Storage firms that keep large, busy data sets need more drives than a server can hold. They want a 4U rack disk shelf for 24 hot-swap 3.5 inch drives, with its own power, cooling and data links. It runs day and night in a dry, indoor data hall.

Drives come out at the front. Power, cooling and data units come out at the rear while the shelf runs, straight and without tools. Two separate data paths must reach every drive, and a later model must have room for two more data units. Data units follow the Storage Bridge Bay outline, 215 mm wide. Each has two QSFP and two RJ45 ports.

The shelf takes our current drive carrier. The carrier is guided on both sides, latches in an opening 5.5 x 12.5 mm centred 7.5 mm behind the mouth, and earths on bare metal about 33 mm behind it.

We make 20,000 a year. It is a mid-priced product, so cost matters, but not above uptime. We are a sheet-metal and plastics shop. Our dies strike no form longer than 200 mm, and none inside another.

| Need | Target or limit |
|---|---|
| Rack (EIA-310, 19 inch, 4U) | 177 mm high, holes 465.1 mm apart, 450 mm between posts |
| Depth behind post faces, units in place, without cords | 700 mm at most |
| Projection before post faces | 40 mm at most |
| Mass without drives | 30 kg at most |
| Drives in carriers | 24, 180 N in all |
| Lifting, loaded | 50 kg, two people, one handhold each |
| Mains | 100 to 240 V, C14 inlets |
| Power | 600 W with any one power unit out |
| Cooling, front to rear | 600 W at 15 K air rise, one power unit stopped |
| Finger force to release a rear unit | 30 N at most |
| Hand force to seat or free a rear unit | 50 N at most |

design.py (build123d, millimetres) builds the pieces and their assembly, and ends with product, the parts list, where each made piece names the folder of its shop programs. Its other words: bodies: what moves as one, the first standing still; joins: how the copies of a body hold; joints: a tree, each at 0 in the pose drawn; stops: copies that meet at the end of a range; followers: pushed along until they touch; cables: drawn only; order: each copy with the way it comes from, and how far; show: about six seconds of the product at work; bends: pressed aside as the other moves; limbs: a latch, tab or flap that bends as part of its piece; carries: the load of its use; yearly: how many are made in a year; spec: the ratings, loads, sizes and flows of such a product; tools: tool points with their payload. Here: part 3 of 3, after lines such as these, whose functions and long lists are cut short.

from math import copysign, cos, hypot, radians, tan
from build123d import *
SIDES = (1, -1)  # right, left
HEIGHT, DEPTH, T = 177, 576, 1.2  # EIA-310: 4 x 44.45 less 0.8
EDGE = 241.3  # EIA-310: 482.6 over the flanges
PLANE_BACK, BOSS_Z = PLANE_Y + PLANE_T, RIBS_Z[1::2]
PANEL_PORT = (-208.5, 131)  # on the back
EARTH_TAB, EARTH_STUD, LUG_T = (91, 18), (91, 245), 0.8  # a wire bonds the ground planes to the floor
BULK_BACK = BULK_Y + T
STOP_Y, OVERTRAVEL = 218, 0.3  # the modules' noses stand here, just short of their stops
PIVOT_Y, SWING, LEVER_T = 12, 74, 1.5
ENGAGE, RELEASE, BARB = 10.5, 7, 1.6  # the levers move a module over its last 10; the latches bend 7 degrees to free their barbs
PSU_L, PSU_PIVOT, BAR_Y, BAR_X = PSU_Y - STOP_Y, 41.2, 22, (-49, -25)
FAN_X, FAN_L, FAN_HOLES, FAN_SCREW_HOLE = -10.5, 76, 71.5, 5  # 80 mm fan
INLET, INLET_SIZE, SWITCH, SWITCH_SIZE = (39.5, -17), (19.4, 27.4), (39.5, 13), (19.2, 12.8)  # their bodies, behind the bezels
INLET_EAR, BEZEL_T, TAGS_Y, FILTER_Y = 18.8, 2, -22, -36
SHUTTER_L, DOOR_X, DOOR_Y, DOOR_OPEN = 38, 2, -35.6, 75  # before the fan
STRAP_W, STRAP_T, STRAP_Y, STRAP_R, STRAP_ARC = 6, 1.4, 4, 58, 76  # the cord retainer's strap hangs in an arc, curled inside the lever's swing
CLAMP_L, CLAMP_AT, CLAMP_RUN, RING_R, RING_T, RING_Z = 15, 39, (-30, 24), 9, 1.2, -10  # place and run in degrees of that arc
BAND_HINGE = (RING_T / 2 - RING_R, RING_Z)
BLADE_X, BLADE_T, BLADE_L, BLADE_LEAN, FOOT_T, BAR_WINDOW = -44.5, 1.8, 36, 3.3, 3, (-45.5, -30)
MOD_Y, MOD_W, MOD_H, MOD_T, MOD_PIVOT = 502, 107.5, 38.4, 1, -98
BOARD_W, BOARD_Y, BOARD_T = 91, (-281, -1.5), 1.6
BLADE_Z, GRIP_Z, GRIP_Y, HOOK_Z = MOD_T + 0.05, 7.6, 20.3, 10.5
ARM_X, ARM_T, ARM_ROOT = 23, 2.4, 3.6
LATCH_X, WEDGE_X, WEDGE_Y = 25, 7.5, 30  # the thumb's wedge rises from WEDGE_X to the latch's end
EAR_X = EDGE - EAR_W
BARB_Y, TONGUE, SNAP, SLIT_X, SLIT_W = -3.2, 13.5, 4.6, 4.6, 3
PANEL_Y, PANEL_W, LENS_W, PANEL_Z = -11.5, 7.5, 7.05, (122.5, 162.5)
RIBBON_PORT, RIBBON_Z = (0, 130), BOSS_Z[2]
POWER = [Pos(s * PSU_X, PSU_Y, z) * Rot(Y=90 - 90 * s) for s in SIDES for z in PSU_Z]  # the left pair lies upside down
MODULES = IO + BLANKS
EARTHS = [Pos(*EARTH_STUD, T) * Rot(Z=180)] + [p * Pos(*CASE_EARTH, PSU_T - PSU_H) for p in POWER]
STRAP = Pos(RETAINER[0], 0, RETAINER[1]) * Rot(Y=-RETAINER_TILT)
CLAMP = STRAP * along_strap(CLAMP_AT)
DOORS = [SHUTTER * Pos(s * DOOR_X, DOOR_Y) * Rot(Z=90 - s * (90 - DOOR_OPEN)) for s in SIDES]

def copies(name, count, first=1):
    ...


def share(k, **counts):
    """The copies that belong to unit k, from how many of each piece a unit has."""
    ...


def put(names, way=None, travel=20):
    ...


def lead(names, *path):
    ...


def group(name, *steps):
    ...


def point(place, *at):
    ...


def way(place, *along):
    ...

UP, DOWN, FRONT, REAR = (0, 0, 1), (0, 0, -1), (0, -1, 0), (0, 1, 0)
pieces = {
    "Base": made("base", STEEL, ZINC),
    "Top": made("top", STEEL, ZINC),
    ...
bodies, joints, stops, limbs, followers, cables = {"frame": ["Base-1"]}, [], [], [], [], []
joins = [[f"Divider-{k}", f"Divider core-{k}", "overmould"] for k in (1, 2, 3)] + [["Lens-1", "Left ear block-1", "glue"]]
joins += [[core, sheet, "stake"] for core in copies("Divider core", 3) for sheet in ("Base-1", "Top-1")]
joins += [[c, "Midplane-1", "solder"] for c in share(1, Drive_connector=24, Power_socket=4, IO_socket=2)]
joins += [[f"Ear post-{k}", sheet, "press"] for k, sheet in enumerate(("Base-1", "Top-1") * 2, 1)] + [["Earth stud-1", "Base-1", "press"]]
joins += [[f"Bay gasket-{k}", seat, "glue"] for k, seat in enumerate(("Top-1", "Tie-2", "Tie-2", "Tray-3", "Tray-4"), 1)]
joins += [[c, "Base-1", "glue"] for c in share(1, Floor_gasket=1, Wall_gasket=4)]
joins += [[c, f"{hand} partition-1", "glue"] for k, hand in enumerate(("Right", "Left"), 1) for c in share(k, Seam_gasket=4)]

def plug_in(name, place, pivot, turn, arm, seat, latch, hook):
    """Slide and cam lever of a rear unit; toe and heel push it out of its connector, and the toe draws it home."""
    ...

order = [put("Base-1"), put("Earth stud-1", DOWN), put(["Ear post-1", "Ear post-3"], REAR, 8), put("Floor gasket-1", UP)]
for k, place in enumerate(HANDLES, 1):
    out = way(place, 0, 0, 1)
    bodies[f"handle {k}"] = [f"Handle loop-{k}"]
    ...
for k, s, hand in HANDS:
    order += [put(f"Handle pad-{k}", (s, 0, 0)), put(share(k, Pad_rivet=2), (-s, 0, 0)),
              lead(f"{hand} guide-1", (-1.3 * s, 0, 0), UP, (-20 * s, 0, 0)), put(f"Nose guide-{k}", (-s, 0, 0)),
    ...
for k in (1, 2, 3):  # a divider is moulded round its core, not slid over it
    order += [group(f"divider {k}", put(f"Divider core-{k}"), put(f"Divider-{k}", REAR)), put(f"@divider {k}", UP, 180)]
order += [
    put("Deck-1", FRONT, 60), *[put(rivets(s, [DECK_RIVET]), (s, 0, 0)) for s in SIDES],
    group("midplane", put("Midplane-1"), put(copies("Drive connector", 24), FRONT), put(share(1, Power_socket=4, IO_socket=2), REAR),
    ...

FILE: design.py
for k, place in enumerate(POWER, 1):
    name, up, down = f"power {k}", way(place, 0, 0, 1), way(place, 0, 0, -1)
    bodies[name] = share(k, Power_case=1, Power_cover=1, Power_latch=1, Converter=1, Inlet=1, Mains_switch=1, Green_lamp=1, Amber_lamp=3,
                         Power_plug=1, Fan=1, Retainer_strap=1, Fan_screw=4, Case_rivet=4, Foot_screw=3, Power_pivot=2, Earth_screw=1)
    bodies[name] += share(k, Inlet_rivet=1, Shutter=1, Case_gasket=2) + share(k + 1, Earth_lug=1, Earth_nut=1)
    bodies[f"{name} lever"] = [f"Power lever-{k}"]
    keeper = "Right keeper-1" if k < 3 else "Left keeper-1"
    swing = plug_in(name, place, PSU_PIVOT, -1, f"Power lever-{k}", keeper, f"Power latch-{k}", f"Power lever-{k}")
    stops.append({"joint": f"{name} lever", "at": SWING, "between": [f"Power lever-{k}", f"Power cover-{k}"]})
    limbs.append({"name": f"{name} latch", "of": f"Power latch-{k}", "box": [[-48, FOOT_T + 0.1, -17], [-39, BLADE_L + 1, 17]],
                  "at": point(place, BLADE_X + BLADE_T / 2, FOOT_T + 0.1, 0), "axis": down, "range": [0, RELEASE]})
    joins += [[c, f"Power cover-{k}", "snap"] for c in share(k, Retainer_strap=1, Inlet=1, Mains_switch=1)]
    joins += [[c, f"Power case-{k}", "glue"] for c in share(k, Case_gasket=2)] + [[f"Shutter-{k}", f"Fan-{k}", "press"]]
    for flap, at, s in zip(share(k, Shutter_flap=2), DOORS, SIDES):
        bodies[flap.lower()] = [flap]
        joints.append({"name": flap.lower(), "type": "hinge", "on": name, "moves": flap.lower(), "at": point(place * at, 0, 0, 0),
                       "axis": way(place, 0, 0, -s), "range": [0, DOOR_OPEN], "holds_by": "load"})
    retainer = share(k, Retainer_strap=1, Retainer_clamp=1, Retainer_band=1)
    bodies |= {f"cord clamp {k}": retainer[1:2], f"cord band {k}": retainer[2:]}
    joints += [  # the clamp slides along the strap's arc, up to the plug; its band opens for the cord
        {"name": f"cord clamp {k}", "type": "hinge", "on": name, "moves": f"cord clamp {k}", "at": point(place * STRAP, 0, STRAP_Y, STRAP_R),
         "axis": way(place * STRAP, 1, 0, 0), "range": list(CLAMP_RUN), "holds_by": retainer[:2]},
        {"name": f"cord band {k}", "type": "hinge", "on": f"cord clamp {k}", "moves": f"cord band {k}", "axis": way(place * CLAMP, 0, 1, 0),
         "at": point(place * CLAMP, BAND_HINGE[0], 0, BAND_HINGE[1]), "range": [0, 90], "holds_by": retainer[1:]}]
    for s, colour in ((1, "#7a4a2a plastic"), (-1, "#2f62e8 plastic")):  # live and neutral: inlet, switch, mains filter
        x, z = SWITCH[0] + s * 5, SWITCH[1]
        ends = [((INLET[0] - 2, TAGS_Y, INLET[1] - s * 7), (x, TAGS_Y, z - 3), REAR), ((x, TAGS_Y, z + 3), (x, FILTER_Y, z + 3), FRONT)]
        cables += [{"d": 2.4, "finish": colour, "through": [[name, point(place, *a), FRONT], [name, point(place, *b), last]]} for a, b, last in ends]
    for x, colour in ((33, "#c0281e plastic"), (35, "black rubber")):  # the fan's two leads
        fan_lead = [[name, point(place, FAN_X + 40, -3 - 2 * x, -36), FRONT], [name, point(place, x, -116, -34), FRONT]]
        cables.append({"d": 1.2, "finish": colour, "through": fan_lead})
    earth_wire = [[name, point(place, INLET[0], -19, INLET[1] - INLET_SIZE[1] / 2), down], [name, point(EARTHS[k], 0, 11, 1.7), FRONT]]
    cables.append({"d": 2.4, "finish": "#7fb030 plastic", "through": earth_wire})  # from the inlet's earth pin to the case
    supply = share(k, Converter=1, Green_lamp=1, Amber_lamp=3, Power_plug=1)
    seams, pivots = share(k, Case_rivet=4), share(k, Power_pivot=2)
    joins += [[pivot, f"Power case-{k}", "stake"] for pivot in pivots]
    order += [
        group(f"grille {k}", put(f"Power cover-{k}"), put(f"Fan-{k}", FRONT, 30), put(f"Power latch-{k}", REAR),
              put(share(k, Fan_screw=4), REAR), put(share(k, Shutter=1, Shutter_flap=2), FRONT),
              put(f"Inlet-{k}", REAR, 30), put(f"Inlet rivet-{k}", REAR), put(f"Mains switch-{k}", REAR, 30)),
        group(name, put(f"Power case-{k}"), put(f"Earth screw-{k}", down), put(f"Earth lug-{k + 1}", up), put(f"Earth nut-{k + 1}", up),
              lead(supply, (0, 20, 0), way(place, -110, 0, 0)), put(share(k, Foot_screw=3), down),
              put(f"@grille {k}", REAR, 350), put(seams[:2], up), put(seams[2:], down), put(retainer, REAR),
              put(f"Case gasket-{2 * k - 1}", up), put(f"Case gasket-{2 * k}", down)),
        put(f"@{name}", REAR, 380), put(f"Power lever-{k}") | swing, put(pivots[0], up, 8), put(pivots[1], down, 8),
    ]

for k, place in list(enumerate(MODULES, 1))[::-1]:
    name, up, down, io = f"module {k}", way(place, 0, 0, 1), way(place, 0, 0, -1), k < 3
    lid, latch = (f"IO cover-{k}", f"Orange latch-{k}") if io else (f"Blank cover-{k - 2}", f"Blue latch-{k - 2}")
    parts = share(k, Expander=1, Jack=2, Cage=2, IO_plug=1) if io else [f"Bay gasket-{k + 1}"]
    bodies[name] = [lid, *parts, *share(k, Tray=1, Cover_screw=4, Cover_nut=4, Catch=1, Catch_rivet=2, Module_pivot=1)]
    bodies[f"{name} lever"] = [latch, *share(k, Module_lever=1, Latch_rivet=2)]
    swing = plug_in(name, place, MOD_PIVOT, 1, f"Module lever-{k}", "Left partition-1" if io else "Right partition-1", latch, f"Catch-{k}")
    stops.append({"joint": f"{name} lever", "at": SWING, "between": [f"Module lever-{k}", lid]})
    limbs.append({"name": f"{name} latch", "of": latch, "box": [[WEDGE_X - 1, ARM_ROOT + 0.2, 2], [27, WEDGE_Y + 1, HOOK_Z + 0.5]],
                  "at": point(place, ARM_X - ARM_T / 2, ARM_ROOT + 0.2, 5), "axis": up, "range": [0, RELEASE]})
    joins += [[rivet, latch, "stake"] for rivet in share(k, Latch_rivet=2)]
    joins += [[f"Module pivot-{k}", f"Tray-{k}", "stake"]] + [[c, f"Tray-{k}", "press"] for c in share(k, Cover_nut=4)]
    inside = [put(parts, down)]
    if io:
        board = f"IO board-{k}"
        bodies[name] += share(k, Standoff=5, IO_board=1, Board_screw=5, Heat_sink=1)
        joins += [[c, board, "solder"] for c in parts] + [[c, f"Tray-{k}", "press"] for c in share(k, Standoff=5)]
        joins.append([f"Heat sink-{k}", f"Expander-{k}", "glue"])  # thermal epoxy
        order.append(group(f"board {k}", put(board), put(parts, UP), put(f"Heat sink-{k}", UP)))
        inside = [put(share(k, Standoff=5), DOWN, 25), lead(f"@board {k}", (0, 20, 0), (0, 0, 40)), put(share(k, Board_screw=5), UP)]
    order += [
        group(name, put(f"Tray-{k}"), put(share(k, Cover_nut=4), down, 8), *inside, put(lid, REAR, 300), put(share(k, Cover_screw=4), up),
              put(f"Catch-{k}", up), put(share(k, Catch_rivet=2), down)),
        group(f"{name} lever", put(f"Module lever-{k}"), put(latch, up), put(share(k, Latch_rivet=2), down)),
        put(f"@{name}", REAR, 380), put(f"@{name} lever") | swing, put(f"Module pivot-{k}", up, 8),
    ]
along_wall = [(-224, 1.5), (-220.2, 4), (-220.1, 22), (-217.95, 29), (-217.95, 37), (-220.1, 44), (-220.1, BULK_BACK)]
ribbon = [(RIBBON_PORT[0] - EAR_X, PANEL_Y + BOARD_T, RIBBON_PORT[1]), *[(x, y, RIBBON_Z) for x, y in along_wall]]
ribbon += [(-214, BULK_BACK + 5, PANEL_PORT[1]), (PANEL_PORT[0], PLANE_BACK, PANEL_PORT[1])]
# A flat flex of four ways, 5 wide, runs behind the guide and round the bulkhead's edge; it is drawn round
cables.append({"d": 0.7, "finish": "grey plastic", "through": [["frame", p, REAR] for p in ribbon]})
bond = [["frame", p, REAR] for p in ((EARTH_TAB[0], PLANE_BACK, EARTH_TAB[1]), (EARTH_TAB[0], STOP_Y, 5), point(EARTHS[0], 0, 11, 1.7))]
cables.append({"d": 2.4, "finish": "#7fb030 plastic", "through": bond})
lifts = [f"handle {k}" for k in (1, 2, 3, 4)]
releases = {"power 4 latch": RELEASE, "module 2 latch": RELEASE, "left cover head": SNAP, "left cover foot": SNAP, "cord band 3": 90, "cord clamp 3": CLAMP_RUN[1]}

product = {
    "name": "4U 24-bay disk shelf", "yearly": 20000, "pieces": pieces, "bodies": bodies, "joins": joins, "joints": joints, "stops": stops,
    "limbs": limbs, "followers": followers, "cables": cables, "order": order,
    "bends": [["Floor gasket-1", "Blank cover-1"],  # the thick foam gives as the lowest blank slides over it
              *[share(k, Retainer_strap=1, Power_lever=1) for k in (1, 2, 3, 4)]],  # an opening lever brushes the strap's tip aside
    "carries": [{"on": [*copies("Divider", 3), "Right guide-1", "Left guide-1"], "newtons": 180}],  # 24 drives in their carriers
    "show": [
        {"light": True, "seconds": 0.5},
        {"move": dict.fromkeys(lifts, 90) | releases, "seconds": 0.8},
        {"move": {"power 4 lever": SWING, "module 2 lever": SWING}, "seconds": 0.9},
        {"move": {"power 4": 250, "module 2": 200, "left cover": 40}, "seconds": 1.2},
        {"move": {"power 4": ENGAGE, "module 2": ENGAGE, "left cover": 0}, "seconds": 1.2},
        {"move": {"power 4 lever": 0, "module 2 lever": 0}, "seconds": 0.9},
        {"move": dict.fromkeys([*lifts, *releases], 0), "seconds": 0.7},
    ],
    "spec": {
        "size": [2 * EDGE, None, HEIGHT], "volts": 230, "watts": 600,
        "loads": [{"joint": f"handle {k}", "newtons": 250} for k in (1, 2)],  # 50 kg with drives, on two handles
        "mates": [["Base-1", "rack 19 4U"], ["Inlet-1", "C14"], ["Cage-1", "QSFP cage"], ["Jack-1", "RJ45 jack"]],
        "swap": {"pull": REAR, "grip": "Power lever-1", "release": "power 1 latch", "tools": False},
        "air": {"in": FRONT, "watts": 600, "rise": 15},
    },
}
